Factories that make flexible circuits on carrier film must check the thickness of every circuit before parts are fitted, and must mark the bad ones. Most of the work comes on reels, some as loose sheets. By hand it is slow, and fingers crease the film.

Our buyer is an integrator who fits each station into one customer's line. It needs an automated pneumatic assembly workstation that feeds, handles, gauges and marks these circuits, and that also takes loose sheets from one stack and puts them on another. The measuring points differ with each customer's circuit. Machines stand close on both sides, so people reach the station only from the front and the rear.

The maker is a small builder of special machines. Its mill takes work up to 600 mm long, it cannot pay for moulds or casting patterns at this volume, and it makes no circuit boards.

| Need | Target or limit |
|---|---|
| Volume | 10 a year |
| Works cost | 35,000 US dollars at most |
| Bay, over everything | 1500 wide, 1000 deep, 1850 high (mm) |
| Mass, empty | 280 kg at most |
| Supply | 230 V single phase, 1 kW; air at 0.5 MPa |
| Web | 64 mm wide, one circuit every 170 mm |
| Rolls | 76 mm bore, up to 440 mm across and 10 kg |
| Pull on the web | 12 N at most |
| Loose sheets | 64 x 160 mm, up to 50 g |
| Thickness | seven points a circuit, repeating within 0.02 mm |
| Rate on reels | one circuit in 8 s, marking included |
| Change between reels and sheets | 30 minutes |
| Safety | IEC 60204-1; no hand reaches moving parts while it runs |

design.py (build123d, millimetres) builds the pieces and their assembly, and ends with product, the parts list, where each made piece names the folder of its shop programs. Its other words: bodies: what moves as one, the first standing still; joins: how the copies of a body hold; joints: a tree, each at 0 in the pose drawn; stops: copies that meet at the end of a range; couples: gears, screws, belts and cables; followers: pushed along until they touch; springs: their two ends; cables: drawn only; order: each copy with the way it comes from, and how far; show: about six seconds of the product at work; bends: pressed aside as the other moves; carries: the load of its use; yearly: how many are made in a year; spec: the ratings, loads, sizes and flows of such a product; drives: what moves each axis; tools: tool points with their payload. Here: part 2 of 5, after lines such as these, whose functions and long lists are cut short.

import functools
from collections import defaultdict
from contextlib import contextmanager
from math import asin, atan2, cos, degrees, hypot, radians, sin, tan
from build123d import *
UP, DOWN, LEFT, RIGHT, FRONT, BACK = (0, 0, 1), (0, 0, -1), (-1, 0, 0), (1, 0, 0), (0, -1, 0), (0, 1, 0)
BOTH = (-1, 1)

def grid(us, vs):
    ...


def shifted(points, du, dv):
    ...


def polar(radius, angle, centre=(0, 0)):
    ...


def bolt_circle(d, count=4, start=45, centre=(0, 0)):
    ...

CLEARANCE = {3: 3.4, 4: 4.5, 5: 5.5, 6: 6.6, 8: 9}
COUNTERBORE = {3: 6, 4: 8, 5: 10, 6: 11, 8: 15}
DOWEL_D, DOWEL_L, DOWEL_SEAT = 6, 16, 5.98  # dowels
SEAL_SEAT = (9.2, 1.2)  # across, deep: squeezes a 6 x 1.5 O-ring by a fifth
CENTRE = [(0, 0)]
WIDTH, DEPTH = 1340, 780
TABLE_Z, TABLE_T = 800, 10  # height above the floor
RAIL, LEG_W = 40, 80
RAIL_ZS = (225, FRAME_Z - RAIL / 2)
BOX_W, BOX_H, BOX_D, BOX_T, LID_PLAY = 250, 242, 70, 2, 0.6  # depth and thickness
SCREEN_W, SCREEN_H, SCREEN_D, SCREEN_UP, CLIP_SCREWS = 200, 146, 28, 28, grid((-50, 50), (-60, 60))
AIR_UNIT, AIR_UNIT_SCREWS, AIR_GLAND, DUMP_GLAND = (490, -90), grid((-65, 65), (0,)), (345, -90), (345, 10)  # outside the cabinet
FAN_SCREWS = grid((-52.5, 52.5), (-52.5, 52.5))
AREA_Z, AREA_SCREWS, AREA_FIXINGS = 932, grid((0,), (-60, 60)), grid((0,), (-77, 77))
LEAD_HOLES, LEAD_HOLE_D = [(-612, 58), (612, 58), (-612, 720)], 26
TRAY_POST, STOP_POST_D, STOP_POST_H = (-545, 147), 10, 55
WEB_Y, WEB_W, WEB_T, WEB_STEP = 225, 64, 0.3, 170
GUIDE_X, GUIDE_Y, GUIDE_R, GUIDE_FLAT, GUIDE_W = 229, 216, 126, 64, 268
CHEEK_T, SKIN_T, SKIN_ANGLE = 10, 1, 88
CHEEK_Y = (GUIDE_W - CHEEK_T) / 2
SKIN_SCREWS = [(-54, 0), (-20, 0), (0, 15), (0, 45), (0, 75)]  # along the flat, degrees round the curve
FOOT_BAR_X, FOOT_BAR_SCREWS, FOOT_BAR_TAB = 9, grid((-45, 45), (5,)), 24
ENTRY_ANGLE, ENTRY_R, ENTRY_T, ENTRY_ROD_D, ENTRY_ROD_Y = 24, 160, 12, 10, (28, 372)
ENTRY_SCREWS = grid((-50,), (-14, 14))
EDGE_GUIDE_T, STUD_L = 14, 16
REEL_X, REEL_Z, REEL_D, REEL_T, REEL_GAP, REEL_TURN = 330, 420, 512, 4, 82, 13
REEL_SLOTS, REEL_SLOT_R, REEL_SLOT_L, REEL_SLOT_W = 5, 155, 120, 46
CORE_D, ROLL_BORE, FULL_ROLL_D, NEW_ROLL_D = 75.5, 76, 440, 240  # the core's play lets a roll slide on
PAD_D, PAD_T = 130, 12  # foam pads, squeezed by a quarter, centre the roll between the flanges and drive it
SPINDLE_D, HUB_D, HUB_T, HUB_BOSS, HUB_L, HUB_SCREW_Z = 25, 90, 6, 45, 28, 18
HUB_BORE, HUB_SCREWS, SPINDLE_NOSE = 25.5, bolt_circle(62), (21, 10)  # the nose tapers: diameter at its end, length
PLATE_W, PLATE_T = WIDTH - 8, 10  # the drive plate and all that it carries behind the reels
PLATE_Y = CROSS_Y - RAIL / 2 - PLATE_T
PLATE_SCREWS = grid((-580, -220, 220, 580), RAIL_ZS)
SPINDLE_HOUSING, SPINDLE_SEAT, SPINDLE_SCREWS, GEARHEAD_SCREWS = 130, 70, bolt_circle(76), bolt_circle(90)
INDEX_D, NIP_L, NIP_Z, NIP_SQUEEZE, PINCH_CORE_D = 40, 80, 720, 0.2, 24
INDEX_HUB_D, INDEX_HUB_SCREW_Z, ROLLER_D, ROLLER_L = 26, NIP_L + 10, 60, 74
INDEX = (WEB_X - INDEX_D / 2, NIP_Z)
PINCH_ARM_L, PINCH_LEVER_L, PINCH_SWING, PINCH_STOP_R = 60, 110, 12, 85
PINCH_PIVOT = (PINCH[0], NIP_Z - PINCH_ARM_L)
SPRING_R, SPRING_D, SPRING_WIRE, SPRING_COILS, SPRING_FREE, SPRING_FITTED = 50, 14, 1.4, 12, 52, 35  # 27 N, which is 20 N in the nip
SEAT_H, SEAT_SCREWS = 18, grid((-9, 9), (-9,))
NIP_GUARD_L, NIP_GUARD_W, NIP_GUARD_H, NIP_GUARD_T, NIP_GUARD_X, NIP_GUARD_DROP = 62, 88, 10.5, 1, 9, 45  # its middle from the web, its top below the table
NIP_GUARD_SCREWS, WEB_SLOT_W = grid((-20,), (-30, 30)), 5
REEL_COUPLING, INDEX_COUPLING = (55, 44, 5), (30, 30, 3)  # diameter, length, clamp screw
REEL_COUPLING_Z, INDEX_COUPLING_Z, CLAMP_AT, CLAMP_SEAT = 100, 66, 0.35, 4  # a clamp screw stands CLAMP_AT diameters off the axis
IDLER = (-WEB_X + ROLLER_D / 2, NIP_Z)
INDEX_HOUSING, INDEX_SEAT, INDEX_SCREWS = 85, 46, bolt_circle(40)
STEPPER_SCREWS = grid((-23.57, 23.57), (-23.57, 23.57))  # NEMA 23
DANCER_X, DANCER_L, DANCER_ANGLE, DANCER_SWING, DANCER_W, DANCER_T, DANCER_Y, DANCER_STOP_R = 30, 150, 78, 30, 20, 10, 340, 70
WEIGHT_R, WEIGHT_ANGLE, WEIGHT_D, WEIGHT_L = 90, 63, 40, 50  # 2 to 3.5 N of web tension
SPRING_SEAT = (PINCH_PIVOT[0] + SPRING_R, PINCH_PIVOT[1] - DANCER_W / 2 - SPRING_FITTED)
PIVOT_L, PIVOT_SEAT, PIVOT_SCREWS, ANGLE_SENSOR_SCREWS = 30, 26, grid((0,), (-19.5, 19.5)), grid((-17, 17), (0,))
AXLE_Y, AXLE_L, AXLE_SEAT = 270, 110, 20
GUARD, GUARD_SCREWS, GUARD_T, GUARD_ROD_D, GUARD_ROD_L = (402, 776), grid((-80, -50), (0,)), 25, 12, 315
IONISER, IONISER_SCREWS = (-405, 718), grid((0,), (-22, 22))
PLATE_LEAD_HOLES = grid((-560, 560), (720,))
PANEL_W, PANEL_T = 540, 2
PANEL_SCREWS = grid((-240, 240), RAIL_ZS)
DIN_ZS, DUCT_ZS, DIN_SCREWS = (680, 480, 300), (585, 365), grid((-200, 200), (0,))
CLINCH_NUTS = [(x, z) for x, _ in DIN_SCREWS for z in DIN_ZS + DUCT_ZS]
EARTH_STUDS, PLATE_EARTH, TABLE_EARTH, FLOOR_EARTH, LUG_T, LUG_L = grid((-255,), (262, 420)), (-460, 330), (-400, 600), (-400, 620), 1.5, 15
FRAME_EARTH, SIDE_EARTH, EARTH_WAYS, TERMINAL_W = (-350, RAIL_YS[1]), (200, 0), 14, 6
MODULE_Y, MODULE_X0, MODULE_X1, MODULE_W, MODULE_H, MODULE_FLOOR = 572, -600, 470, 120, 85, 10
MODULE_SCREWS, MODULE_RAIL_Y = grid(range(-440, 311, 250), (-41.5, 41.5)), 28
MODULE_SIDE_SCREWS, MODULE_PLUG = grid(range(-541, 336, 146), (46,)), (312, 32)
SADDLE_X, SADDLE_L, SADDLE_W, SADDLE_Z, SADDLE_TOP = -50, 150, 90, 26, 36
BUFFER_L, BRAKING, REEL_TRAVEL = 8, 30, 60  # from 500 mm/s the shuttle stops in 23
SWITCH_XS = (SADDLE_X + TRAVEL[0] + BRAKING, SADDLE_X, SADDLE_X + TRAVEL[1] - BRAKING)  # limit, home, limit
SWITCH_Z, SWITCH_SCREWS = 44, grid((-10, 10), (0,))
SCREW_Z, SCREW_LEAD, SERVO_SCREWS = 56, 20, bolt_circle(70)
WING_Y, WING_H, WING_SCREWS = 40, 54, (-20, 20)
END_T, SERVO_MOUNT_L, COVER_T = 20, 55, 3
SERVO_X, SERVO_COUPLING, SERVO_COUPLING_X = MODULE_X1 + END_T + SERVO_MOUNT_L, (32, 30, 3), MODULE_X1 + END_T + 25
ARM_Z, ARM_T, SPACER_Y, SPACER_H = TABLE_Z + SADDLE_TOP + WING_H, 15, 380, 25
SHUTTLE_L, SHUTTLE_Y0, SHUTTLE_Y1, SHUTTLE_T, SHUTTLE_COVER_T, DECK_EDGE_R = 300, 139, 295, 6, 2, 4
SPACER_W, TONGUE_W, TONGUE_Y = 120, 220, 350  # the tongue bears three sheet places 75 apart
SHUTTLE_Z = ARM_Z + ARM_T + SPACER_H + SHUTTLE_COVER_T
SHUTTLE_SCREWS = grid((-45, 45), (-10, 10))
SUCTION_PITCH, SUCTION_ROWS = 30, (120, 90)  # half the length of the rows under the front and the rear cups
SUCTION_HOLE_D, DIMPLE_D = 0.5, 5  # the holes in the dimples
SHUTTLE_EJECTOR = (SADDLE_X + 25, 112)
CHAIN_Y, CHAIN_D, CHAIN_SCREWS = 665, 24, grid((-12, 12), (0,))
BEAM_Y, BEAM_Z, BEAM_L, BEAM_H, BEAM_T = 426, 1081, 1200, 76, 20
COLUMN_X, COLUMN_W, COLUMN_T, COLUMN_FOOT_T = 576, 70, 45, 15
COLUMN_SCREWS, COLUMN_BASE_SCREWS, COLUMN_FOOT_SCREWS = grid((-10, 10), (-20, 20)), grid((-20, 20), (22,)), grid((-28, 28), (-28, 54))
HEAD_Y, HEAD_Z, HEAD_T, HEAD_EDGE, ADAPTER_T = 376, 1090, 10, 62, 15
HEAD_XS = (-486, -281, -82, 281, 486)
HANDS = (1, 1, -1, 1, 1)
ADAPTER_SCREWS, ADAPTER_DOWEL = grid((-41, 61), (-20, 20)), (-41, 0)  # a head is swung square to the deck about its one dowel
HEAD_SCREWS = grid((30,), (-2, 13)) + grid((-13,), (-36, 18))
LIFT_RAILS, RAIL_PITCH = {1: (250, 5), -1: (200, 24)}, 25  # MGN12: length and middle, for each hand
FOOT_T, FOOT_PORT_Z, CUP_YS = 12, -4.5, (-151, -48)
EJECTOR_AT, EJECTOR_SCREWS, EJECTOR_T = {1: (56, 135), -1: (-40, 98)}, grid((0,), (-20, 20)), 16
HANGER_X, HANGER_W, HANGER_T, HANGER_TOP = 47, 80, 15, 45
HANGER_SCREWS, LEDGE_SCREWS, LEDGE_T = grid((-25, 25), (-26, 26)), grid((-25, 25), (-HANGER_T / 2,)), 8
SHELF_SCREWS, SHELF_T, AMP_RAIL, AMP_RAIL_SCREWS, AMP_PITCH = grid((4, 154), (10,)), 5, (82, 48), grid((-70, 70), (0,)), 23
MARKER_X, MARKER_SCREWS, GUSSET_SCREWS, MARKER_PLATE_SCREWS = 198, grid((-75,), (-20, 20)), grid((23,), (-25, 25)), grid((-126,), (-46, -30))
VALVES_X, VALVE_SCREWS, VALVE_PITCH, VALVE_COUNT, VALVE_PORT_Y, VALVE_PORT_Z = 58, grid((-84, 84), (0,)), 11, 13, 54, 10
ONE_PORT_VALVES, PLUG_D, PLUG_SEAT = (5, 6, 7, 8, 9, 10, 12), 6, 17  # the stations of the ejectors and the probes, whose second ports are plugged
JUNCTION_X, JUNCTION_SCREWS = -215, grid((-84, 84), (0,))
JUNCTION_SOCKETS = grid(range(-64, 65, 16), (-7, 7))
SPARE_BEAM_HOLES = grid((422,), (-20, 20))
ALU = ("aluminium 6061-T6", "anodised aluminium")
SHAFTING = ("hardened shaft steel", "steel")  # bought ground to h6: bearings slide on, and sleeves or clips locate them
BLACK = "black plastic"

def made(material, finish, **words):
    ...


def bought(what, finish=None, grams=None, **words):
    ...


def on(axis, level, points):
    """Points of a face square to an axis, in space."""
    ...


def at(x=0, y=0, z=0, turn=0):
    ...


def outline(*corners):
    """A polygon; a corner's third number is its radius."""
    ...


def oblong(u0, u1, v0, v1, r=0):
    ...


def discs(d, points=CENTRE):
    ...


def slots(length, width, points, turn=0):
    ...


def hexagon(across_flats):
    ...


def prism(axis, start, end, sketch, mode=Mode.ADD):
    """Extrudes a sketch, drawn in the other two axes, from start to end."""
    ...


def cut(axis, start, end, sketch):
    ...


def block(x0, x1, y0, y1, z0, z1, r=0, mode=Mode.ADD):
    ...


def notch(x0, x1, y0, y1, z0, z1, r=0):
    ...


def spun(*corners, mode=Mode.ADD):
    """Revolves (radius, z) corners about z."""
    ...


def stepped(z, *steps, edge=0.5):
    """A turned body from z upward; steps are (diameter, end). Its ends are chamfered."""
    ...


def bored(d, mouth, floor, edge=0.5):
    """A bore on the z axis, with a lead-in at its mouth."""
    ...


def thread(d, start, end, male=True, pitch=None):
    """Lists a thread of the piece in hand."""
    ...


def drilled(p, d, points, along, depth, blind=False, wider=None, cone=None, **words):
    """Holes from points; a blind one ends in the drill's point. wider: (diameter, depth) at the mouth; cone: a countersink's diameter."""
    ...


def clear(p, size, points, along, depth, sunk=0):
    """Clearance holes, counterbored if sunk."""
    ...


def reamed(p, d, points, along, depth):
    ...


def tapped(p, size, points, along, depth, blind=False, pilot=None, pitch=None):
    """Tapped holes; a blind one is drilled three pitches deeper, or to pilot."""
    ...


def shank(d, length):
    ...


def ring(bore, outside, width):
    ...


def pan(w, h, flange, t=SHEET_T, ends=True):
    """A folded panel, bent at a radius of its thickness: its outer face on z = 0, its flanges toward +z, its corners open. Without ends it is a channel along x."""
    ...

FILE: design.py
@bought("panel clamp clip for touch panel", "zinc steel", 11)
def make_screen_clip():
    with BuildPart() as p:
        prism("x", -8, 8, outline((-7, -SCREEN_D - 2), (13, -SCREEN_D - 2), (13, -BOX_T), (11, -BOX_T), (11, -SCREEN_D), (-7, -SCREEN_D)))
        clear(p, 4, on("z", -SCREEN_D, CENTRE), DOWN, 2)
    return p.part


def switch_body(d=30, high=7):
    """A 22 mm control: bezel, threaded neck and contact block."""
    with BuildPart() as p:
        stepped(-45, (20, -14), (22, 0), (d, high), edge=1)
        thread(22, (0, 0, 0), (0, 0, -14), pitch=1)
    return p.part


def lens():
    with BuildPart() as p:
        spun((0, 7), (12, 7), (12, 15, 2), (0, 15))
    return p.part


@bought("lock ring M22x1 for panel controls", BLACK, 3)
def make_lock_ring():
    thread(22, (0, 0, 0), (0, 0, 6), False, 1)
    return ring(22, 29, 6)


START, HALT, RESET = (f"lit push button 22 mm 24 V, {colour}" for colour in ("green", "red", "yellow"))
EMERGENCY = "emergency stop button 22 mm, 40 mm mushroom, 2 NC contacts"


@bought(START, BLACK, 35)
def make_start_button():
    return switch_body()


@bought(START, "#0a9a55 plastic", 3)
def make_start_lens():
    return lens()


@bought(HALT, BLACK, 35)
def make_stop_button():
    return switch_body()


@bought(HALT, "#8e1219 plastic", 3)
def make_stop_lens():
    return lens()


@bought(RESET, BLACK, 35)
def make_reset_button():
    return switch_body()


@bought(RESET, "#d2bd30 plastic", 3)
def make_reset_lens():
    return lens()


@bought(EMERGENCY, "#e5bd70 plastic", 45)
def make_emergency_stop():
    return switch_body(36, 12)


@bought(EMERGENCY, "#dc3d22 plastic", 12)
def make_mushroom():
    with BuildPart() as p:
        spun((0, 12), (14, 12), (14, 15), (20, 15), (20, 27, 3), (0, 29))
        cut("z", 15, 23, discs(2.4, bolt_circle(41, 20)))
    return p.part


@bought("selector switch 22 mm, two positions, 24 V", BLACK, 40)
def make_selector_switch():
    with BuildPart() as p:
        add(switch_body(30, 9))
        prism("z", 9, 22, slots(30, 7, [(-2, -2)], 45))
    return p.part


@bought("main switch 22 mm, two poles, 230 V 16 A, lockable", "#c0281e plastic", 90)
def make_main_switch():
    with BuildPart() as p:
        add(switch_body(48, 12))
        prism("z", 12, 30, slots(44, 10, CENTRE, 90))
    return p.part


TOWER = "signal tower 28 mm, three LED tiers, 24 V 3 W, M8 stud"
TOWER_D, TOWER_BASE, TIER_H = 28, 34, 22


@bought(TOWER, "#dcdcd6 plastic", 60)
def make_tower_base():
    with BuildPart() as p:
        stepped(-10, (8, 0), (TOWER_D, TOWER_BASE))
        thread(8, (0, 0, 0), (0, 0, -10))
    return p.part


def tier():
    with BuildPart() as p:
        stepped(0, (TOWER_D, TIER_H))
    return p.part


@bought(TOWER, "#19c76a plastic", 15)
def make_green_tier():
    return tier()


@bought(TOWER, "#e3a012 plastic", 15)
def make_amber_tier():
    return tier()


@bought(TOWER, "#c5301e plastic", 15)
def make_red_tier():
    return tier()


@made(*ALU)
def make_area_sensor_plate():
    with BuildPart() as p:
        block(-15, 15, -85, 85, 0, 4, 2)
        clear(p, 5, on("z", 4, AREA_FIXINGS), DOWN, 4)
        tapped(p, 4, on("z", 4, AREA_SCREWS), DOWN, 4)
    return p.part


AREA = "slim area sensor, five beams, 24 V 2 W"


@bought(AREA, "#e4e6e2 plastic", 70)
def make_area_sensor():
    with BuildPart() as p:
        block(-15, 15, -67, 67, 0, 13, 5)
        notch(-7, 7, -53, 53, 11, 13)
        clear(p, 4, on("z", 13, AREA_SCREWS), DOWN, 13, 1)
    return p.part


@bought(AREA, "#17090b plastic", 4)
def make_area_sensor_window():
    with BuildPart() as p:
        block(-7, 7, -53, 53, 11, 13)
    return p.part


@bought(AREA, "#ff8a4a plastic", 0.1)
def make_area_sensor_lens():
    with BuildPart() as p:
        spun((0, 13), (2, 13), (2, 14, 0.8), (0, 14))
    return p.part


# ---------------------------------------------------------------- cabinet
@made("galvanised steel DX51D", "zinc steel")
def make_electrical_plate():
    with BuildPart() as p:
        prism("y", 0, PANEL_T, oblong(-PANEL_W / 2, PANEL_W / 2, RAIL_ZS[0] - 15, RAIL_ZS[1] + 15, 5))
        drilled(p, 6, on("y", PANEL_T, PANEL_SCREWS), FRONT, PANEL_T)
        drilled(p, 5.4, on("y", PANEL_T, CLINCH_NUTS), FRONT, PANEL_T, fine=True)
        drilled(p, 4, on("y", PANEL_T, EARTH_STUDS), FRONT, PANEL_T, fine=True)
    return p.part


def din_rail(length, holes):
    """TS 35 x 7.5 to EN 60715."""
    half = [(13.5, 0), (13.5, 6.5), (17.5, 6.5), (17.5, 7.5), (12.5, 7.5), (12.5, 1)]
    with BuildPart() as p:
        prism("x", -length / 2, length / 2, outline(*half, *[(-y, z) for y, z in reversed(half)]))
        cut("z", 0, 1, slots(12, 4.5, holes))
    return p.part


@bought("DIN rail TS35, 500 long", "zinc steel", 160)
def make_cabinet_din_rail():
    return din_rail(500, DIN_SCREWS)


@bought("slotted wire duct 30 x 60, 500 long", "grey plastic", 170)
def make_wire_duct():
    with BuildPart() as p:
        prism("x", -250, 250, outline((-15, 0), (15, 0), (15, 60), (13, 60), (13, 2), (-13, 2), (-13, 60), (-15, 60)))
        for x in range(-225, 226, 25):
            notch(x - 8, x + 8, -15, 15, 12, 60)
        clear(p, 4, on("z", 2, DIN_SCREWS), DOWN, 2)
    return p.part


def din_module(w, h, d, ribs=0):
    """A cased module with its rail clip and a terminal step at each end."""
    with BuildPart() as p:
        prism("x", -w / 2, w / 2, outline((-h / 2, 4.5), (h / 2, 4.5), (h / 2, 0.7 * d), (h / 2 - 12, 0.7 * d), (h / 2 - 12, d, 2), (12 - h / 2, d, 2), (12 - h / 2, 0.7 * d), (-h / 2, 0.7 * d)))
        cut("x", -w / 2, w / 2, outline((-16, 4), (16, 4), (16, 6.5), (17.5, 6.5), (17.5, 7.5), (-17.5, 7.5), (-17.5, 6.5), (-16, 6.5)))
        for k in range(1, ribs):
            x = w * (k / ribs - 0.5)
            notch(x - 0.6, x + 0.6, -h / 2, h / 2, d - 3, d)
    return p.part


@bought("circuit breaker 2 pole 230 V C10 with DIN rail clip", "#e8e8e4 plastic", 220)
def make_circuit_breaker():
    return din_module(36, 84, 72, 2)


@bought("power supply 230 V to 24 V 20 A 480 W with DIN rail clip", "aluminium", 1500)
def make_power_supply():
    return din_module(86, 124, 128, 8)


@bought("contactor, three poles, 230 V 12 A and 24 V DC 20 A, 24 V coil, mirror contact, with DIN rail clip", "dark grey plastic", 350)
def make_contactor():
    return din_module(45, 78, 88, 3)


@bought("safety relay 24 V, two channels, four safety contacts, feedback loop, with DIN rail clip", "#e6c619 plastic", 190)
def make_safety_relay():
    return din_module(23, 100, 112)


@bought("programmable controller 24 V, 24 in, 16 out, 4 pulse axes, with DIN rail clip", "#d5d5d0 plastic", 650)
def make_controller():
    return din_module(130, 90, 85)


@bought("input module 24 V, 32 inputs, with DIN rail clip", "#d5d5d0 plastic", 220)
def make_input_module():
    return din_module(50, 90, 85, 2)


@bought("output module 24 V, 32 transistor outputs of 0.5 A, with DIN rail clip", "#d5d5d0 plastic", 220)
def make_output_module():
    return din_module(50, 90, 85, 4)


@bought("analogue module 24 V, four inputs and two outputs 0 to 10 V, with DIN rail clip", "#d5d5d0 plastic", 150)
def make_analogue_module():
    return din_module(36, 90, 85)


@bought("servo driver 230 V 400 W, 8.5 A peak, safe torque off and torque limit inputs, with DIN rail clip", BLACK, 1000)
def make_servo_driver():
    return din_module(48, 160, 140, 6)


@bought("closed-loop stepper driver 24 V 5 A with DIN rail clip", BLACK, 300)
def make_stepper_driver():
    return din_module(34, 118, 80, 4)


@bought("brushless motor driver 24 V 5 A with DIN rail clip", "dark grey plastic", 250)
def make_reel_driver():
    return din_module(40, 100, 80, 4)


@bought("row of 20 terminal blocks 2.5 mm2 with fuse and DIN rail clip", "grey plastic", 200)
def make_terminal_row():
    return din_module(20 * TERMINAL_W, 50, 50, 20)


@bought("row of 14 earth terminal blocks 2.5 mm2 with DIN rail clip", "#8db82a plastic", 190)
def make_earth_terminal_row():
    return din_module(EARTH_WAYS * TERMINAL_W, 50, 50, EARTH_WAYS)


@bought("filter fan 120 mm 24 V 3 W", BLACK, 180)
def make_fan():
    with BuildPart() as p:
        block(-60, 60, -60, 60, 0, 25, 6)
        spun((22, 0), (57, 0), (57, 25), (22, 25), mode=Mode.SUBTRACT)
        for turn in (0, 60, 120):
            prism("z", 20, 25, slots(118, 8, CENTRE, turn))
        tapped(p, 4, on("z", 0, FAN_SCREWS), UP, 25)
    return p.part


@bought("air preparation unit G1/4: lockable valve, filter regulator, pressure switch, 24 V dump valve", "#cfd2d2 paint", 950)
def make_air_unit():
    with BuildPart() as p:
        block(-75, 75, 0, 4, -15, 15)
        block(-55, 55, 4, 56, -22, 22, 4)
        prism("z", -105, 65, discs(36, [(0, 32)]))
        block(-52, -24, 16, 46, 22, 70, 3)
        prism("y", 56, 74, discs(40))
        clear(p, 4, on("y", 4, AIR_UNIT_SCREWS), FRONT, 4)
    return p.part


# ---------------------------------------------------------------- curved guides
def entry_frame():
    """On the entry rod, in a guide's frame, with x pointing outward."""
    x, z = polar(ENTRY_R, ENTRY_ANGLE)
    return Location((x, 0, z), (0, -ENTRY_ANGLE, 0))


def skin_screws(radius, y):
    """(point, inward direction) of the screws along one cheek."""
    return [((x + radius * sin(radians(a)), y, radius * cos(radians(a))), (-sin(radians(a)), 0, -cos(radians(a)))) for x, a in SKIN_SCREWS]


def cheek(entry):
    with BuildSketch() as face:
        with BuildLine():
            Polyline((0, GUIDE_R), (-GUIDE_FLAT, GUIDE_R), (-GUIDE_FLAT, 0), (GUIDE_R, 0))
            CenterArc((0, 0), GUIDE_R, 0, 90)
        make_face()
    with BuildSketch() as opening:
        with BuildLine():
            corner = polar(95, 22)
            Polyline((0, 95), (-35, 95), (-35, corner[1]), corner)
            CenterArc((0, 0), 95, 22, 68)
        make_face()
        fillet(opening.vertices().sort_by(Axis.X)[-1], 11)
        fillet(opening.vertices().group_by(Axis.X)[0], 5.5)
    with BuildPart() as p:
        prism("y", -CHEEK_T / 2, CHEEK_T / 2, face.sketch)
        cut("y", -CHEEK_T / 2, CHEEK_T / 2, opening.sketch)
        clear(p, 4, on("y", -CHEEK_T / 2, shifted(FOOT_BAR_SCREWS, FOOT_BAR_X, 0)), BACK, CHEEK_T)
        for spot, way in skin_screws(GUIDE_R, 0):
            tapped(p, 3, [spot], way, 6, blind=True)
        if entry:
            tapped(p, 4, [tuple((entry_frame() * Pos(h)).position) for h in on("y", -CHEEK_T / 2, ENTRY_SCREWS)], BACK, CHEEK_T)
    return p.part


@made(*ALU)
def make_entry_cheek():
    return cheek(True)


@made(*ALU)
def make_exit_cheek():
    return cheek(False)


@made("stainless steel 304", "polished stainless steel")
def make_guide_skin():
    outer, low = GUIDE_R + SKIN_T, 90 - SKIN_ANGLE
    with BuildSketch() as edge:
        with BuildLine():
            Polyline((0, GUIDE_R), (-GUIDE_FLAT, GUIDE_R), (-GUIDE_FLAT, outer), (0, outer))
            CenterArc((0, 0), outer, low, SKIN_ANGLE)
            Line(polar(outer, low), polar(GUIDE_R, low))
            CenterArc((0, 0), GUIDE_R, low, SKIN_ANGLE)
        make_face()
    with BuildPart() as p:
        prism("y", -GUIDE_W / 2, GUIDE_W / 2, edge.sketch)
        for s in BOTH:
            for spot, way in skin_screws(outer, s * CHEEK_Y):
                clear(p, 3, [spot], way, 2 * SKIN_T)
    return p.part


@made(*ALU)
def make_foot_bar():
    with BuildPart() as p:
        prism("z", 0, 10, outline((-72, 0), (-72, -12), (-24, -12, 4.5), (-24, -36, 2), (24, -36, 2), (24, -12, 4.5), (72, -12), (72, 0)))
        clear(p, 5, [(0, -FOOT_BAR_TAB, 10)], DOWN, 10)
        tapped(p, 4, on("y", 0, FOOT_BAR_SCREWS), FRONT, 7.5, blind=True)
    return p.part


@made(*ALU)
def make_entry_arm():
    with BuildPart() as p:
        prism("y", -ENTRY_T / 2, ENTRY_T / 2, outline((-59, -22), (-41, -22), (-41, -11, 4.5), (14, -11, 3), (14, 13, 3), (-41, 13, 4.5), (-41, 22), (-59, 22)))
        reamed(p, ENTRY_ROD_D, on("y", -ENTRY_T / 2, CENTRE), BACK, ENTRY_T)
        clear(p, 4, on("y", -ENTRY_T / 2, ENTRY_SCREWS), BACK, ENTRY_T)
        tapped(p, 6, [(0, 0, 13)], DOWN, 10)
    return p.part


@made("stainless steel 303", "stainless steel")
def make_entry_rod():
    with BuildPart() as p:
        stepped(0, (ENTRY_ROD_D, ENTRY_ROD_Y[1] - ENTRY_ROD_Y[0]))
    return p.part


@made(*ALU)
def make_edge_guide():
    """Its sole is hollowed to the skin's curve and lies on it, so that no film gets under."""
    reach = ENTRY_R - GUIDE_R + 3
    with BuildPart() as p:
        prism("y", -EDGE_GUIDE_T / 2, EDGE_GUIDE_T / 2, outline((-reach, -20), (-20, -20), (12, -10, 3), (12, 13, 3), (-reach, 13)))
        cut("y", -EDGE_GUIDE_T / 2, EDGE_GUIDE_T / 2, discs(2 * (GUIDE_R + SKIN_T), [(-ENTRY_R, 0)]))
        drilled(p, ENTRY_ROD_D + 0.1, on("y", -EDGE_GUIDE_T / 2, CENTRE), BACK, EDGE_GUIDE_T)
        tapped(p, 6, [(0, 0, 13)], DOWN, 10)
    return p.part


@bought("shaft collar 10 x 20 x 10, DIN 705", "stainless steel", 17)
def make_entry_collar():
    with BuildPart() as p:
        add(ring(ENTRY_ROD_D, 20, 10))
        tapped(p, 5, [(10, 0, 5)], LEFT, 6.5)
    return p.part


@bought("lobed knob 32 with stud M6x16", BLACK, 16)
def make_knob():
    with BuildPart() as p:
        spun(*shank(6, STUD_L), (7, 0), (8, 6), (16, 6, 1.5), (16, 16, 2.5), (8, 16), (7, 15), (0, 15))
        cut("z", 5, 17, discs(12, bolt_circle(40, 7)))
        thread(6, (0, 0, 0), (0, 0, -STUD_L))
    return p.part


@bought("adjustable clamp lever 50 with stud M6x16", BLACK, 30)
def make_clamp_lever():
    with BuildPart() as p:
        spun(*shank(6, STUD_L), (5, 0), (5, 4), (7, 5), (7, 24, 2), (0, 24))
        prism("y", -4.5, 4.5, outline((3, 13), (52, 27, 2), (51, 34, 2), (3, 22)))
        thread(6, (0, 0, 0), (0, 0, -STUD_L))
    return p.part


# ---------------------------------------------------------------- reels
@made("phenolic laminate", "#c4560f plastic")
def make_reel_flange():
    with BuildPart() as p:
        prism("z", 0, REEL_T, discs(REEL_D))
        for k in range(REEL_SLOTS):
            angle = 360 * k / REEL_SLOTS
            cut("z", 0, REEL_T, slots(REEL_SLOT_L, REEL_SLOT_W, [polar(REEL_SLOT_R, angle)], angle))
        cut("z", 0, REEL_T, discs(SPINDLE_D + 1))
        clear(p, 4, on("z", REEL_T, HUB_SCREWS), DOWN, REEL_T)
    return p.part


@made(*ALU)
def make_reel_core():
    with BuildPart() as p:
        stepped(0, (CORE_D, REEL_GAP))
        cut("z", 0, REEL_GAP, discs(50))
        tapped(p, 4, on("z", 0, HUB_SCREWS), UP, 10, blind=True)
        tapped(p, 4, on("z", REEL_GAP, HUB_SCREWS), DOWN, 10, blind=True)
    return p.part


@made("foam", "dark grey rubber")
def make_roll_pad():
    return ring(CORE_D, PAD_D, PAD_T)

@made(*ALU)
def make_reel_hub():
    with BuildPart() as p:
        stepped(0, (HUB_D, HUB_T), (HUB_BOSS, HUB_L))
        bored(HUB_BORE, HUB_L, 0, 1.5)
        drilled(p, 3, on("z", HUB_T, bolt_circle(80, start=20)), DOWN, HUB_T)
        clear(p, 4, on("z", HUB_T, HUB_SCREWS), DOWN, HUB_T, 2.5)
        tapped(p, 6, [(HUB_BOSS / 2, 0, HUB_SCREW_Z)], LEFT, 11)
    return p.part


@bought("shaft collar 25 x 40 x 16, DIN 705", "stainless steel", 95)
def make_reel_collar():
    with BuildPart() as p:
        add(ring(SPINDLE_D, 40, 16))
        tapped(p, 8, [(20, 0, 8)], LEFT, 9)
    return p.part


WEB = dict(material="PET", prop=True)


@bought("supply roll of flexible circuits on carrier film", "#b9b4b4 plastic", 7000, **WEB)
def make_supply_roll():
    return ring(ROLL_BORE, FULL_ROLL_D, WEB_W)


@bought("rewound roll of flexible circuits on carrier film", "#b9b4b4 plastic", 2000, **WEB)
def make_rewound_roll():
    return ring(ROLL_BORE, NEW_ROLL_D, WEB_W)


def dancer_point(side, radius, swing=0):
    """A point on the line of a dancer's arm, as (x, z)."""
    x, z = polar(radius, swing - DANCER_ANGLE, (DANCER_X, NIP_Z))
    return (side * x, z)


def dancer_stops(side):
    beside = degrees(asin((DANCER_W + STOP_POST_D) / 2 / DANCER_STOP_R))
    return [dancer_point(side, DANCER_STOP_R, swing) for swing in (-beside, DANCER_SWING + beside)]


def pinch_stop():
    return polar(PINCH_STOP_R, -PINCH_SWING - degrees(asin((DANCER_W + STOP_POST_D) / 2 / PINCH_STOP_R)), PINCH_PIVOT)


@bought("web of flexible circuits, 64 wide tape", "#d08a66 plastic", 60, flexible=True, **WEB)
def make_web():
    top = SHUTTLE_Z + SHUTTLE_T
    wheels = [  # centre, radius, 1 where the web turns clockwise
        ((-REEL_X, REEL_Z), FULL_ROLL_D / 2, 1), (dancer_point(-1, DANCER_L), ROLLER_D / 2, -1), (IDLER, ROLLER_D / 2, 1),
        ((-GUIDE_X, TABLE_Z), GUIDE_R + SKIN_T, 1), *(((s * (SHUTTLE_L / 2 - DECK_EDGE_R), top - DECK_EDGE_R), DECK_EDGE_R, 1) for s in BOTH), ((GUIDE_X, TABLE_Z), GUIDE_R + SKIN_T, 1),
        (INDEX, INDEX_D / 2, 1), (dancer_point(1, DANCER_L), ROLLER_D / 2, -1), ((REEL_X, REEL_Z), NEW_ROLL_D / 2, 1)]
    middle = [(c, hand * (r + WEB_T / 2)) for c, r, hand in wheels]
    normals = [90 + degrees(atan2(b[1] - a[1], b[0] - a[0]) + asin((rb - ra) / hypot(b[0] - a[0], b[1] - a[1]))) for (a, ra), (b, rb) in zip(middle, middle[1:])]
    with BuildSketch() as edge:
        with BuildLine():
            for skin in (-WEB_T / 2, WEB_T / 2):
                for (a, ra), (b, rb), n in zip(middle, middle[1:], normals):
                    Line(polar(ra + skin, n, a), polar(rb + skin, n, b))
                for (c, r), n0, n1 in zip(middle[1:], normals, normals[1:]):
                    wrap = -((n0 - n1) % 360) if r > 0 else (n1 - n0) % 360
                    ThreePointArc(*[polar(r + skin, n0 + wrap * k / 2, c) for k in range(3)])
            for (c, r), n in ((middle[0], normals[0]), (middle[-1], normals[-1])):
                Line(polar(r - WEB_T / 2, n, c), polar(r + WEB_T / 2, n, c))
        make_face()
    with BuildPart() as p:
        prism("y", -WEB_W / 2, WEB_W / 2, edge.sketch)
    return p.part


# ---------------------------------------------------------------- web drives
@made(*ALU)
def make_drive_plate():
    """Also the cabinet's front wall: between the side rails it reaches to the side panels."""
    reels, pivots = grid((-REEL_X, REEL_X), (REEL_Z,)), grid((-DANCER_X, DANCER_X), (NIP_Z,))
    inner, (low, high) = WIDTH / 2 - RAIL - 2, RAIL_ZS
    side = [(inner, low - 18, 5), (inner, low + 24, 2), (PLATE_W / 2, low + 24, 3), (PLATE_W / 2, high - 26, 3), (inner, high - 26, 2), (inner, high + 18, 5)]
    with BuildPart() as p:
        prism("y", 0, PLATE_T, outline(*side, *[(-x, z, r) for x, z, r in reversed(side)]))
        cut("y", 0, PLATE_T, discs(46, reels))
        cut("y", 0, PLATE_T, discs(24, [INDEX]))
        cut("y", 0, PLATE_T, discs(LEAD_HOLE_D, PLATE_LEAD_HOLES))
        drilled(p, 23, on("y", PLATE_T, [*pivots, PINCH_PIVOT]), FRONT, PLATE_T)
        clear(p, 6, on("y", PLATE_T, [IDLER] + PLATE_SCREWS + [h for c in reels for h in shifted(SPINDLE_SCREWS, *c)]), FRONT, PLATE_T)
        clear(p, 5, on("y", PLATE_T, shifted(INDEX_SCREWS, *INDEX) + dancer_stops(-1) + dancer_stops(1) + [pinch_stop()] + shifted(SEAT_SCREWS, *SPRING_SEAT)), FRONT, PLATE_T)
        clear(p, 4, on("y", PLATE_T, [h for c in [*pivots, PINCH_PIVOT] for h in shifted(PIVOT_SCREWS, *c)]), FRONT, PLATE_T)
        tapped(p, 3, on("y", PLATE_T, [h for c in pivots for h in shifted(ANGLE_SENSOR_SCREWS, *c)]), FRONT, PLATE_T)
        tapped(p, 4, on("y", PLATE_T, [PLATE_EARTH]), FRONT, PLATE_T)
        tapped(p, 5, on("y", PLATE_T, shifted(GUARD_SCREWS, *GUARD) + shifted(IONISER_SCREWS, *IONISER)), FRONT, PLATE_T)
    return p.part


def plain_shaft(d, length):
    with BuildPart() as p:
        stepped(0, (d, length))
    return p.part


@made(*SHAFTING)
def make_reel_shaft():
    r, length = SPINDLE_D / 2, PLATE_Y + PLATE_T + SPINDLE_HOUSING - 34
    with BuildPart() as p:
        spun((0, 0), (SPINDLE_NOSE[0] / 2, 0), (r, SPINDLE_NOSE[1]), (r, length - 0.5), (r - 0.5, length), (0, length))
        tapped(p, 5, on("z", 0, CENTRE), UP, 10, blind=True)
    return p.part


def clamp_screws(d, length, middle=0):
    """x and z of a coupling's two clamp screws, which lie along y."""
    return [(CLAMP_AT * d, middle + s * (length / 4 + 2)) for s in BOTH]


def clamp_hub(p, d, z, root, end, size):
    """Slits a hub from its end to a relief cut at root; a screw at z draws the slit shut."""
    notch(0, d, -0.5, 0.5, root, end)
    notch(0, d, -d, d, root - 0.4, root + 0.4)
    clear(p, size, [(CLAMP_AT * d, d / 2, z)], FRONT, d / 2, d / 2 - CLAMP_SEAT)
    tapped(p, size, [(CLAMP_AT * d, -0.5, z)], FRONT, 0.42 * d)


@made(*ALU)
def make_spindle_housing():
    with BuildPart() as p:
        stepped(0, (105, SPINDLE_HOUSING))
        cut("z", 0, SPINDLE_HOUSING, discs(46))
        bored(52, 0, SPINDLE_SEAT + 0.2)
        bored(70, SPINDLE_HOUSING, SPINDLE_SEAT + 6)
        tapped(p, 6, on("z", 0, SPINDLE_SCREWS), UP, 12, blind=True)
        tapped(p, 6, on("z", SPINDLE_HOUSING, GEARHEAD_SCREWS), DOWN, 12, blind=True)
        drilled(p, 10, on("y", 52.5, clamp_screws(*REEL_COUPLING[:2], REEL_COUPLING_Z)), FRONT, 30)  # key holes for the coupling
    return p.part


def sleeve(bore, nose, body, length, screw):
    """Stands between the inner rings of two bearings, and locates their shaft."""
    with BuildPart() as p:
        stepped(0, (nose, 3), (body, length - 3), (nose, length), edge=0.3)
        bored(bore + 0.04, length, 0, 0.3)
        tapped(p, screw, [(body / 2, 0, length / 2)], LEFT, (body - bore) / 2 + 1)
    return p.part


@made(*ALU)
def make_spindle_sleeve():
    return sleeve(SPINDLE_D, 32, 42, SPINDLE_SEAT - 30, 6)


def coupling(d, length, size, bore_a, bore_b):
    with BuildPart() as p:
        stepped(-length / 2, (d, -3), (d - 3, 3), (d, length / 2))
        cut("z", -length / 2, 0, discs(bore_a))
        cut("z", 0, length / 2, discs(bore_b))
        for s, (_, z) in zip(BOTH, clamp_screws(d, length)):
            clamp_hub(p, d, z, 4 * s, s * length / 2, size)
    return p.part


@bought("jaw coupling 55 x 44 with clamp hubs, bores 25 and 16, 30 N m", "aluminium", 220)
def make_reel_coupling():
    return coupling(*REEL_COUPLING, SPINDLE_D, 16)


def motor_case(side, length, pilot, shaft, screws, screw, flange):
    """A square motor behind z = 0, with its corners relieved for the flange screws."""
    with BuildPart() as p:
        block(-side / 2, side / 2, -side / 2, side / 2, 0, length, 3)
        reach = abs(screws[0][0]) - screw - 1
        for s, t in grid(BOTH, BOTH):
            notch(s * reach, s * side, t * reach, t * side, flange, length, 3)
        prism("z", -2, 0, discs(pilot - 0.04))
        block(-9, 9, side / 2, side / 2 + 12, length - 32, length - 8)  # keyed socket
        cut("z", -2, length - 25, discs(shaft + 0.2))
        cut("z", length / 2 - 11, length - 25, discs(side / 2 + 1))
        clear(p, screw, on("z", flange, screws), DOWN, flange)
    return p.part


def motor_rotor(side, length, shaft, reach):
    with BuildPart() as p:
        stepped(-reach, (shaft, length / 2 - 10.9), (side / 2, length - 25.1))
    return p.part


REEL_MOTOR = "brushless gear motor 24 V 40 W, 50:1 planetary, 80 frame, with Hall encoder, 4 N m"


@bought(REEL_MOTOR, "dark grey paint", 1900)
def make_reel_motor():
    return motor_case(80, 130, 70, 16, GEARHEAD_SCREWS, 6, 10)


@bought(REEL_MOTOR, "steel", 300)
def make_reel_motor_output():
    return motor_rotor(80, 130, 16, 32)


@made(*SHAFTING)
def make_index_shaft():
    return plain_shaft(12, PLATE_Y + PLATE_T + INDEX_HOUSING - 22 - (WEB_Y - NIP_L / 2))


@made(*ALU)
def make_index_housing():
    with BuildPart() as p:
        stepped(0, (52, 45), (78, INDEX_HOUSING))
        cut("z", 0, INDEX_HOUSING, discs(24))
        bored(28, 0, INDEX_SEAT + 0.2)
        bored(38.1, INDEX_HOUSING, INDEX_SEAT + 3)  # NEMA 23 pilot
        tapped(p, 5, on("z", 0, INDEX_SCREWS), UP, 12, blind=True)
        tapped(p, 4, on("z", INDEX_HOUSING, STEPPER_SCREWS), DOWN, 9, blind=True)
        drilled(p, 8, on("y", 39, clamp_screws(*INDEX_COUPLING[:2], INDEX_COUPLING_Z)), FRONT, 29)  # key holes for the coupling
    return p.part


@made(*ALU)
def make_index_sleeve():
    return sleeve(12, 16, 24, INDEX_SEAT - 16, 4)


@bought("jaw coupling 30 x 30 with clamp hubs, bores 12 and 8, 5 N m", "aluminium", 45)
def make_index_coupling():
    return coupling(*INDEX_COUPLING, 12, 8)


FEED_ROLLER = "feed roller 40 x 80, polyurethane bonded on a clamp hub, bore 12"


@bought(FEED_ROLLER, "#6b2a1c rubber", 70, material="rubber")
def make_index_roller():
    return ring(INDEX_HUB_D, INDEX_D, NIP_L)


@bought(FEED_ROLLER, "aluminium", 105, material=ALU[0])
def make_index_roller_hub():
    with BuildPart() as p:
        stepped(0, (INDEX_HUB_D, INDEX_HUB_SCREW_Z + 6))
        cut("z", 0, INDEX_HUB_SCREW_Z + 6, discs(12))
        clamp_hub(p, INDEX_HUB_D, INDEX_HUB_SCREW_Z, INDEX_HUB_SCREW_Z - 6, INDEX_HUB_SCREW_Z + 6, 3)
    return p.part


STEPPER = "closed-loop stepper motor NEMA 23, 24 V 4 A, 2 N m, with encoder"


@bought(STEPPER, "black paint", 950)
def make_index_motor():
    return motor_case(57, 100, 38.1, 8, STEPPER_SCREWS, 4, 5)


@bought(STEPPER, "steel", 250)
def make_index_motor_shaft():
    return motor_rotor(57, 100, 8, 20)


def idler(d, length):
    stepped(0, (d, length))
    cut("z", 0, length, discs(13))
    for mouth, floor in ((0, 5), (length, length - 5)):
        bored(15.99, mouth, floor, 0.3)  # 16 M7 for 688 bearings


@made(*ALU)
def make_roller():
    with BuildPart() as p:
        idler(ROLLER_D, ROLLER_L)
        drilled(p, 16, on("z", ROLLER_L, bolt_circle(39, 6)), DOWN, ROLLER_L)
    return p.part


@made(*ALU)
def make_pinch_roller():
    with BuildPart() as p:
        idler(PINCH_CORE_D, NIP_L)
    return p.part


@bought("silicone sponge tube 24 x 40, 80 long", "#3a3532 rubber", 35, material="silicone")
def make_pinch_tyre():
    return ring(PINCH_CORE_D, INDEX_D, NIP_L)


@made(*ALU)
def make_pinch_arm():
    """A bell crank: the spring lifts its lever and shuts the nip; pressing the lever down opens it by 12."""
    with BuildPart() as p:
        prism("y", 0, DANCER_T, slots(PINCH_ARM_L + DANCER_W, DANCER_W, [(0, PINCH_ARM_L / 2)], 90))
        prism("y", 0, DANCER_T, slots(PINCH_LEVER_L + DANCER_W, DANCER_W, [(PINCH_LEVER_L / 2, 0)]))
        reamed(p, 12.03, on("y", DANCER_T, CENTRE), FRONT, DANCER_T)
        clear(p, 6, [(0, DANCER_T, PINCH_ARM_L)], FRONT, DANCER_T)
        clear(p, 5, [(PINCH_LEVER_L, DANCER_T, 0)], FRONT, DANCER_T)
        tapped(p, 6, [(SPRING_R, DANCER_T / 2, -DANCER_W / 2)], UP, 12, blind=True)
        tapped(p, 4, [(-DANCER_W / 2, DANCER_T / 2, 0)], RIGHT, 5)
    return p.part


@made("spring steel", "steel")
def make_pinch_spring():
    return ring(SPRING_D - 2 * SPRING_WIRE, SPRING_D, SPRING_FITTED)


@made(*ALU)
def make_spring_seat():
    back = PLATE_Y - DANCER_Y - DANCER_T / 2
    with BuildPart() as p:
        block(-16, 16, -11, back, -SEAT_H, 0)
        tapped(p, 6, on("z", 0, CENTRE), DOWN, SEAT_H)
        tapped(p, 5, on("y", back, SEAT_SCREWS), FRONT, 12, blind=True)
    return p.part


@made("stainless steel 304", "stainless steel")
def make_nip_guard():
    """Roofs the in-running side of the nip, 4 above the rollers and 3 from their ends; the web passes through a slot."""
    with BuildPart() as p:
        pan(NIP_GUARD_L, NIP_GUARD_W, NIP_GUARD_H, NIP_GUARD_T, ends=False)
        cut("z", 0, NIP_GUARD_T, slots(WEB_W + 12, WEB_SLOT_W, [(-NIP_GUARD_X, 0)], 90))
        cut("z", 0, NIP_GUARD_T, discs(CLEARANCE[4], NIP_GUARD_SCREWS))
    return p.part


@made(*SHAFTING)
def make_roller_axle():
    return plain_shaft(8, AXLE_L)


def axle_post(length):
    with BuildPart() as p:
        stepped(0, (20, length))
        bored(8.02, 0, AXLE_SEAT)
        tapped(p, 6, on("z", length, CENTRE), DOWN, 12, blind=True)
        tapped(p, 4, [(10, 0, AXLE_SEAT / 2)], LEFT, 7)
    return p.part


@made(*ALU)
def make_roller_post():
    return axle_post(PLATE_Y - AXLE_Y)


@made(*ALU)
def make_dancer_post():
    return axle_post(DANCER_Y - AXLE_Y)


@made(*ALU)
def make_dancer_arm():
    with BuildPart() as p:
        prism("z", 0, DANCER_T, slots(DANCER_L + DANCER_W, DANCER_W, [(DANCER_L / 2, 0)]))
        prism("z", 0, DANCER_T, slots(WEIGHT_R + DANCER_W - 4, DANCER_W - 4, [polar(WEIGHT_R / 2, WEIGHT_ANGLE)], WEIGHT_ANGLE))
        reamed(p, 12.03, on("z", DANCER_T, CENTRE), DOWN, DANCER_T)
        clear(p, 6, on("z", DANCER_T, [(DANCER_L, 0), polar(WEIGHT_R, WEIGHT_ANGLE)]), DOWN, DANCER_T)
        tapped(p, 4, [(-DANCER_W / 2, 0, DANCER_T / 2)], RIGHT, 5)
    return p.part


@made("stainless steel 303", "stainless steel")
def make_dancer_weight():
    with BuildPart() as p:
        stepped(0, (WEIGHT_D, WEIGHT_L))
        tapped(p, 6, on("z", 0, CENTRE), UP, 12, blind=True)
    return p.part


@made("stainless steel 303", "stainless steel")
def make_dancer_pivot():
    seat = PLATE_Y - DANCER_Y - PIVOT_SEAT
    with BuildPart() as p:
        stepped(0, (12.01, seat + 8), (15, seat + PIVOT_SEAT - 8), (12.01, seat + PIVOT_SEAT + 5))  # 12 m5 for 6001 bearings
    return p.part


@made(*ALU)
def make_pivot_housing():
    with BuildPart() as p:
        stepped(0, (50, PIVOT_L))
        cut("z", 0, PIVOT_L, discs(23))
        bored(28, 0, PIVOT_SEAT + 0.2)
        tapped(p, 4, on("z", 0, PIVOT_SCREWS), UP, 9, blind=True)
    return p.part


@bought("Hall angle sensor 24 V, 0 to 10 V", BLACK, 20)
def make_dancer_sensor():
    with BuildPart() as p:
        prism("z", 0, 4, slots(44, 14, CENTRE))
        prism("z", 0, 16, discs(20))
        clear(p, 3, on("z", 4, ANGLE_SENSOR_SCREWS), DOWN, 4)
    return p.part


@bought("ioniser bar 24 V 4 W, 200 long, with end flange", "#d5d5d0 plastic", 140)
def make_ioniser():
    with BuildPart() as p:
        prism("y", -4, 0, oblong(-10, 10, -30, 30, 4))
        prism("y", -200, -4, oblong(-10, 10, -13, 13, 4))
        prism("x", 10, 15, discs(9, grid((-183, -158, -133), (0,))))
        clear(p, 5, on("y", -4, IONISER_SCREWS), BACK, 4)
    return p.part


@made(*ALU)
def make_guard_arm():
    with BuildPart() as p:
        prism("y", -GUARD_T, 0, oblong(-92, 12, -12, 12, 4))
        clear(p, 5, on("y", -GUARD_T, GUARD_SCREWS), BACK, GUARD_T, 8)
        reamed(p, GUARD_ROD_D, on("y", -GUARD_T, CENTRE), BACK, GUARD_T)
        tapped(p, 4, [(0, -GUARD_T / 2, -12)], UP, 7)
    return p.part


@made(*SHAFTING)
def make_guard_rod():
    return plain_shaft(GUARD_ROD_D, GUARD_ROD_L)


# ---------------------------------------------------------------- traverse
def rail_section(width, high, play=0):
    """A miniature profile rail with its two ball grooves."""
    w = width / 2 + play
    side = [(w, 0), (w, high - 4), (w - 1, high - 3), (w, high - 2), (w, high + play)]
    return outline(*side, *[(-y, z) for y, z in reversed(side)])


MODULE = "ball screw linear module 120 wide, 900 stroke: screw 16 x 20 in a preloaded angular-contact pair, two size 15 guides, buffers, slider magnet, clamp coupling for a 400 W servo"


@bought(MODULE, "anodised aluminium", 9300)
def make_module_base():
    w, flange = MODULE_W / 2, MODULE_X1 + END_T
    grooves = [c for z in (12, 26) for c in ((w, z), (w - 3, z), (w - 3, z + 4), (w, z + 4))]
    side = [(w, 0), *grooves, (w, 51), (w - 1, 52), (w, 53), (w, 62), (w - 3, 76), (w - 8, MODULE_H), (47, MODULE_H), (48, 62), (48, MODULE_FLOOR)]
    end = [(w + 2, 0), (w + 2, 64), (w - 6, MODULE_H)]
    with BuildPart() as p:
        for x0, x1, half in ((MODULE_X0, MODULE_X1, side), (MODULE_X0 - END_T, MODULE_X0, end), (MODULE_X1, flange, end)):
            prism("x", x0, x1, outline(*half, *[(-y, z) for y, z in reversed(half)]))
        for s in BOTH:
            prism("x", MODULE_X0, MODULE_X1, at(s * MODULE_RAIL_Y, MODULE_FLOOR) * rail_section(15, 10))
        block(flange, SERVO_X, -30, 30, SCREW_Z - 30, SCREW_Z + 30)
        for x0, x1, d in ((MODULE_X0 - 12, flange, 12.04), (flange, SERVO_X, 40), (SERVO_X - 4, SERVO_X, 50)):  # 60 mm servo flange: pilot 50, circle 70
            cut("x", x0, x1, discs(d, [(0, SCREW_Z)]))
        cut("y", -w, 4 - w, slots(90, 50, [(MODULE_PLUG[0], 0)], 90))
        for d, key, y, points in ((7, 2.5, -w, MODULE_SIDE_SCREWS), (13, 6, 4 - w, [MODULE_PLUG])):
            prism("y", y - 2, y, discs(d, points))
            for point in points:
                cut("y", y - 2, y, at(*point) * hexagon(key))
        drilled(p, 8, [(x, y, SCREW_Z + 30) for y, x in clamp_screws(*SERVO_COUPLING[:2], SERVO_COUPLING_X)], DOWN, 20)
        drilled(p, 6.2, on("z", MODULE_FLOOR, MODULE_SCREWS), DOWN, MODULE_FLOOR, wider=(COUNTERBORE[5], 3))  # room to set it parallel to the beam
        tapped(p, 5, on("x", SERVO_X, shifted(SERVO_SCREWS, 0, SCREW_Z)), LEFT, 11, blind=True)
        tapped(p, 3, on("y", w, [h for x in SWITCH_XS for h in shifted(SWITCH_SCREWS, x, SWITCH_Z)]), FRONT, 6, blind=True)
    return p.part


@bought(MODULE, "polished aluminium", 650)
def make_module_cover():
    with BuildPart() as p:
        block(MODULE_X0 - END_T, MODULE_X1 + 12, -33, 33, 0, COVER_T)
        for s in BOTH:
            block(MODULE_X0 + 1, MODULE_X1 - 1, 30.5 * s, 33 * s, -6, 0)
    return p.part


@bought(MODULE, "anodised aluminium", 1200)
def make_saddle():
    with BuildPart() as p:
        block(-SADDLE_L / 2, SADDLE_L / 2, -SADDLE_W / 2, SADDLE_W / 2, SADDLE_Z, SADDLE_TOP, 2)
        block(-25, 25, -25, 25, SADDLE_TOP, SCREW_Z + 20)
        cut("x", -25, 25, discs(16.1, [(0, SCREW_Z)]))
        for s in BOTH:
            block(-30, 30, s * WING_Y - 5, s * WING_Y + 5, SADDLE_TOP, SADDLE_TOP + WING_H)
            block(-70, 70, s * MODULE_RAIL_Y - 16, s * MODULE_RAIL_Y + 16, MODULE_FLOOR + 4, SADDLE_Z)
            cut("x", -70, 70, at(s * MODULE_RAIL_Y, MODULE_FLOOR) * rail_section(15, 10, 0.03))
        tapped(p, 5, on("z", SADDLE_TOP + WING_H, grid(WING_SCREWS, (-WING_Y, WING_Y))), DOWN, 14, blind=True)
    return p.part


@bought(MODULE, "steel", 1600)
def make_ball_screw():
    with BuildPart() as p:
        stepped(MODULE_X0 - 10, (12, MODULE_X0 + 0.1), (16, MODULE_X1 - 0.02), (12, MODULE_X1 + END_T + 0.02), (18, MODULE_X1 + END_T + 8), (10, SERVO_COUPLING_X - 1))
    return p.part


@bought(MODULE, "aluminium", 50)
def make_servo_coupling():
    return coupling(*SERVO_COUPLING, 10, 14)


@bought(MODULE, "black rubber", 5, material="rubber")
def make_buffer():
    with BuildPart() as p:
        block(0, BUFFER_L, -30, 30, SADDLE_Z - 2, SADDLE_TOP + 2)
    return p.part


SERVO = "AC servo motor 230 V 400 W, 1.27 N m, 3000 rpm, 60 frame, with 17 bit encoder"


@bought(SERVO, "black paint", 1000)
def make_servo_motor():
    return motor_case(60, 112, 50, 14, SERVO_SCREWS, 5, 7)


@bought(SERVO, "steel", 300)
def make_servo_shaft():
    return motor_rotor(60, 112, 14, 29)


@bought("magnetic home and limit switch 24 V", BLACK, 10)
def make_limit_switch():
    with BuildPart() as p:
        block(-15, 15, -4.5, 4.5, 0, 7, 1)
        clear(p, 3, on("z", 7, SWITCH_SCREWS), DOWN, 7)
    return p.part


@made(*ALU)
def make_shuttle_arm():
    back, left, right, w = MODULE_Y - SPACER_Y, SADDLE_X - 35, SADDLE_X + 35, SPACER_W / 2
    with BuildPart() as p:
        prism("z", 0, ARM_T, outline((-w, -20), (w, -20), (w, 30), (right, 90, 20), (right, back + 62, 3), (left, back + 62, 3), (left, 125), (-w, 95, 20)))
        clear(p, 5, on("z", ARM_T, shifted(grid(WING_SCREWS, (-WING_Y, WING_Y)), SADDLE_X, back)), DOWN, ARM_T, 7)
        clear(p, 4, on("z", 0, SHUTTLE_SCREWS), UP, ARM_T, 7.5)
        tapped(p, 3, on("z", ARM_T, shifted(EJECTOR_SCREWS, *SHUTTLE_EJECTOR)), DOWN, 6, blind=True)
        tapped(p, 4, on("z", ARM_T, shifted(CHAIN_SCREWS, SADDLE_X, CHAIN_Y - 40 - SPACER_Y)), DOWN, ARM_T)
    return p.part


@made(*ALU)
def make_shuttle_spacer():
    with BuildPart() as p:
        block(-SPACER_W / 2, SPACER_W / 2, -20, 20, 0, SPACER_H)
        clear(p, 4, on("z", SPACER_H, SHUTTLE_SCREWS), DOWN, SPACER_H)
        drilled(p, 5, on("z", SPACER_H, CENTRE), DOWN, 19, blind=True, wider=SEAL_SEAT)
        tapped(p, 5, [(0, 20, 10)], FRONT, 6, pilot=20)
    return p.part


def shuttle_outline():
    x, t, w = SHUTTLE_L / 2, TONGUE_W / 2, SPACER_W / 2
    y0, y1, y2 = (y - SPACER_Y for y in (SHUTTLE_Y0, SHUTTLE_Y1, TONGUE_Y))
    side = [(x, y0, 5), (x, y1, 5), (t, y1, 10), (t, y2, 5), (w, y2, 10), (w, 20, 2)]
    return outline(*side, *[(-u, v, r) for u, v, r in reversed(side)])


@made(*ALU)
def make_vacuum_table():
    """The deck. Channels in its underside lead the vacuum to two rows of dimples; their holes are so fine that the uncovered ones leak little."""
    rows = [(half, HEAD_Y + y - SPACER_Y) for half, y in zip(SUCTION_ROWS, CUP_YS)]
    (a, front), (b, rear) = rows
    side = [(a + 6, front - 5, 4.5), (a + 6, front + 5, 4.5), (5, front + 5), (5, rear - 5), (b + 6, rear - 5, 4.5), (b + 6, rear + 5, 4.5), (5, rear + 5), (5, 6, 4.5)]
    x = SHUTTLE_L / 2
    with BuildPart() as p:
        prism("z", 0, SHUTTLE_T, shuttle_outline())
        cut("z", 0, 2.5, outline(*side, *handed(side[::-1], -1)))
        drilled(p, SUCTION_HOLE_D, on("z", SHUTTLE_T, [(u, y) for half, y in rows for u in range(-half, half + 1, SUCTION_PITCH)]), DOWN, SHUTTLE_T - 2.5, cone=DIMPLE_D)
        tapped(p, 4, on("z", 0, SHUTTLE_SCREWS), UP, SHUTTLE_T)
        prism("y", SHUTTLE_Y0 - SPACER_Y, 20, outline((-x, 0), (x, 0), (x, SHUTTLE_T, DECK_EDGE_R), (-x, SHUTTLE_T, DECK_EDGE_R)), Mode.INTERSECT)  # the web runs over these edges
    return p.part


@made(*ALU)
def make_vacuum_table_cover():
    with BuildPart() as p:
        prism("z", 0, SHUTTLE_COVER_T, shuttle_outline())
        cut("z", 0, SHUTTLE_COVER_T, discs(5, CENTRE + SHUTTLE_SCREWS))
    return p.part


@bought("end bracket for drag chain 24", BLACK, 25)
def make_chain_bracket():
    with BuildPart() as p:
        block(-20, 20, -7, 56, 0, 4)
        block(-20, 20, 24, 56, 4, 34)
        cut("x", -20, 20, discs(CHAIN_D + 1, [(40, 19)]))
        clear(p, 4, on("z", 4, CHAIN_SCREWS), DOWN, 4)
    return p.part


# ---------------------------------------------------------------- beam
@made(*ALU)
def make_column_foot():
    with BuildPart() as p:
        block(-40, 40, -40, 63, 0, COLUMN_FOOT_T, 2)
        clear(p, 6, on("z", COLUMN_FOOT_T, COLUMN_FOOT_SCREWS), DOWN, COLUMN_FOOT_T, 8)
        clear(p, 8, on("z", 0, COLUMN_BASE_SCREWS), UP, COLUMN_FOOT_T, 9)
    return p.part


@made(*ALU)
def make_column():
    foot = TABLE_Z + COLUMN_FOOT_T - BEAM_Z
    with BuildPart() as p:
        block(-COLUMN_W / 2, COLUMN_W / 2, 0, COLUMN_T, foot, BEAM_H / 2)
        notch(-COLUMN_W, COLUMN_W, 0, BEAM_T, -BEAM_H / 2, BEAM_H / 2)
        tapped(p, 8, on("y", BEAM_T, COLUMN_SCREWS), BACK, 15, blind=True)
        tapped(p, 8, on("z", foot, COLUMN_BASE_SCREWS), UP, 17, blind=True)
    return p.part


def beam_dowels():
    return [(x + hand * ADAPTER_DOWEL[0], ADAPTER_DOWEL[1]) for x, hand in zip(HEAD_XS, HANDS)]


@made(*ALU)
def make_beam():
    heads = [(x + hand * u, v) for x, hand in zip(HEAD_XS, HANDS) for u, v in ADAPTER_SCREWS]
    with BuildPart() as p:
        block(-BEAM_L / 2, BEAM_L / 2, 0, BEAM_T, -BEAM_H / 2, BEAM_H / 2)
        clear(p, 8, on("y", 0, [h for s in BOTH for h in shifted(COLUMN_SCREWS, s * COLUMN_X, 0)]), BACK, BEAM_T, 12)
        tapped(p, 6, on("y", 0, heads + SPARE_BEAM_HOLES + shifted(HANGER_SCREWS, HANGER_X, 0) + shifted(MARKER_SCREWS, MARKER_X, 0)), BACK, BEAM_T)
        reamed(p, DOWEL_SEAT, on("y", 0, beam_dowels()), BACK, BEAM_T)
        tapped(p, 5, on("z", BEAM_H / 2, SHELF_SCREWS), DOWN, 9, blind=True)
        tapped(p, 4, on("y", BEAM_T, shifted(VALVE_SCREWS, VALVES_X, 0) + shifted(JUNCTION_SCREWS, JUNCTION_X, 0)), FRONT, 9, blind=True)
    return p.part


def valve_x(station):
    return (station - (VALVE_COUNT - 1) / 2) * VALVE_PITCH


def plugged_ports():
    return grid([valve_x(k) for k in ONE_PORT_VALVES], (-VALVE_PORT_Z,))


@bought("valve manifold, 13 solenoid valves 5/2, 24 V 0.4 W each, with pilot check valves and silencers", "#c9cbcb paint", 1200)
def make_valve_manifold():
    with BuildPart() as p:
        block(-90, 90, 0, 5, -30, 30)
        block(-77, 77, 5, 24, -33, 33)
        for k in range(VALVE_COUNT):
            block(valve_x(k) - 5, valve_x(k) + 5, 24, 48, -33, 33)
        prism("y", 48, VALVE_PORT_Y, discs(9, grid([valve_x(k) for k in range(VALVE_COUNT)], (-VALVE_PORT_Z, VALVE_PORT_Z))))
        cut("y", VALVE_PORT_Y - PLUG_SEAT, VALVE_PORT_Y, discs(PLUG_D, plugged_ports()))
        clear(p, 4, on("y", 5, VALVE_SCREWS), FRONT, 5)
    return p.part


@bought("blanking plug for 6 mm push-in fittings, 1 MPa", "#e3e1d8 plastic", 1)
def make_blanking_plug():
    with BuildPart() as p:
        stepped(-PLUG_SEAT, (PLUG_D, 4), (8, 18))
    return p.part


@bought("sensor junction box 24 V, 18 keyed M8 sockets", BLACK, 250)
def make_junction_box():
    with BuildPart() as p:
        block(-90, 90, 0, 5, -16, 16)
        block(-76, 76, 5, 22, -16, 16)
        prism("y", 22, 28, discs(9, JUNCTION_SOCKETS))
        clear(p, 4, on("y", 5, JUNCTION_SCREWS), FRONT, 5)
    return p.part


# ---------------------------------------------------------------- lift heads
def handed(points, hand, rise=0):
    return [(hand * c[0], c[1] + rise, *c[2:]) for c in points]


@made(*ALU)
def make_head_adapter():
    """Drawn about the beam's middle, and tapped so that it serves either way up."""
    back = BEAM_Y - HEAD_Y
    taps = sorted({(u, s * v) for s in BOTH for u, v in shifted(HEAD_SCREWS, 0, HEAD_Z - BEAM_Z)})
    with BuildPart() as p:
        block(-51, 71, back - ADAPTER_T, back, -BEAM_H / 2, BEAM_H / 2)
        block(-20, 38, HEAD_T, back - ADAPTER_T, -BEAM_H / 2, BEAM_H / 2)
        clear(p, 6, on("y", back - ADAPTER_T, ADAPTER_SCREWS), BACK, ADAPTER_T, 6.5)
        tapped(p, 4, on("y", HEAD_T, taps), BACK, 12, blind=True)
        reamed(p, DOWEL_D + 0.02, on("y", back, [ADAPTER_DOWEL]), FRONT, ADAPTER_T)
    return p.part


def rail_holes(length):
    return [RAIL_PITCH * (k + 0.5) - length / 2 for k in range(length // RAIL_PITCH)]
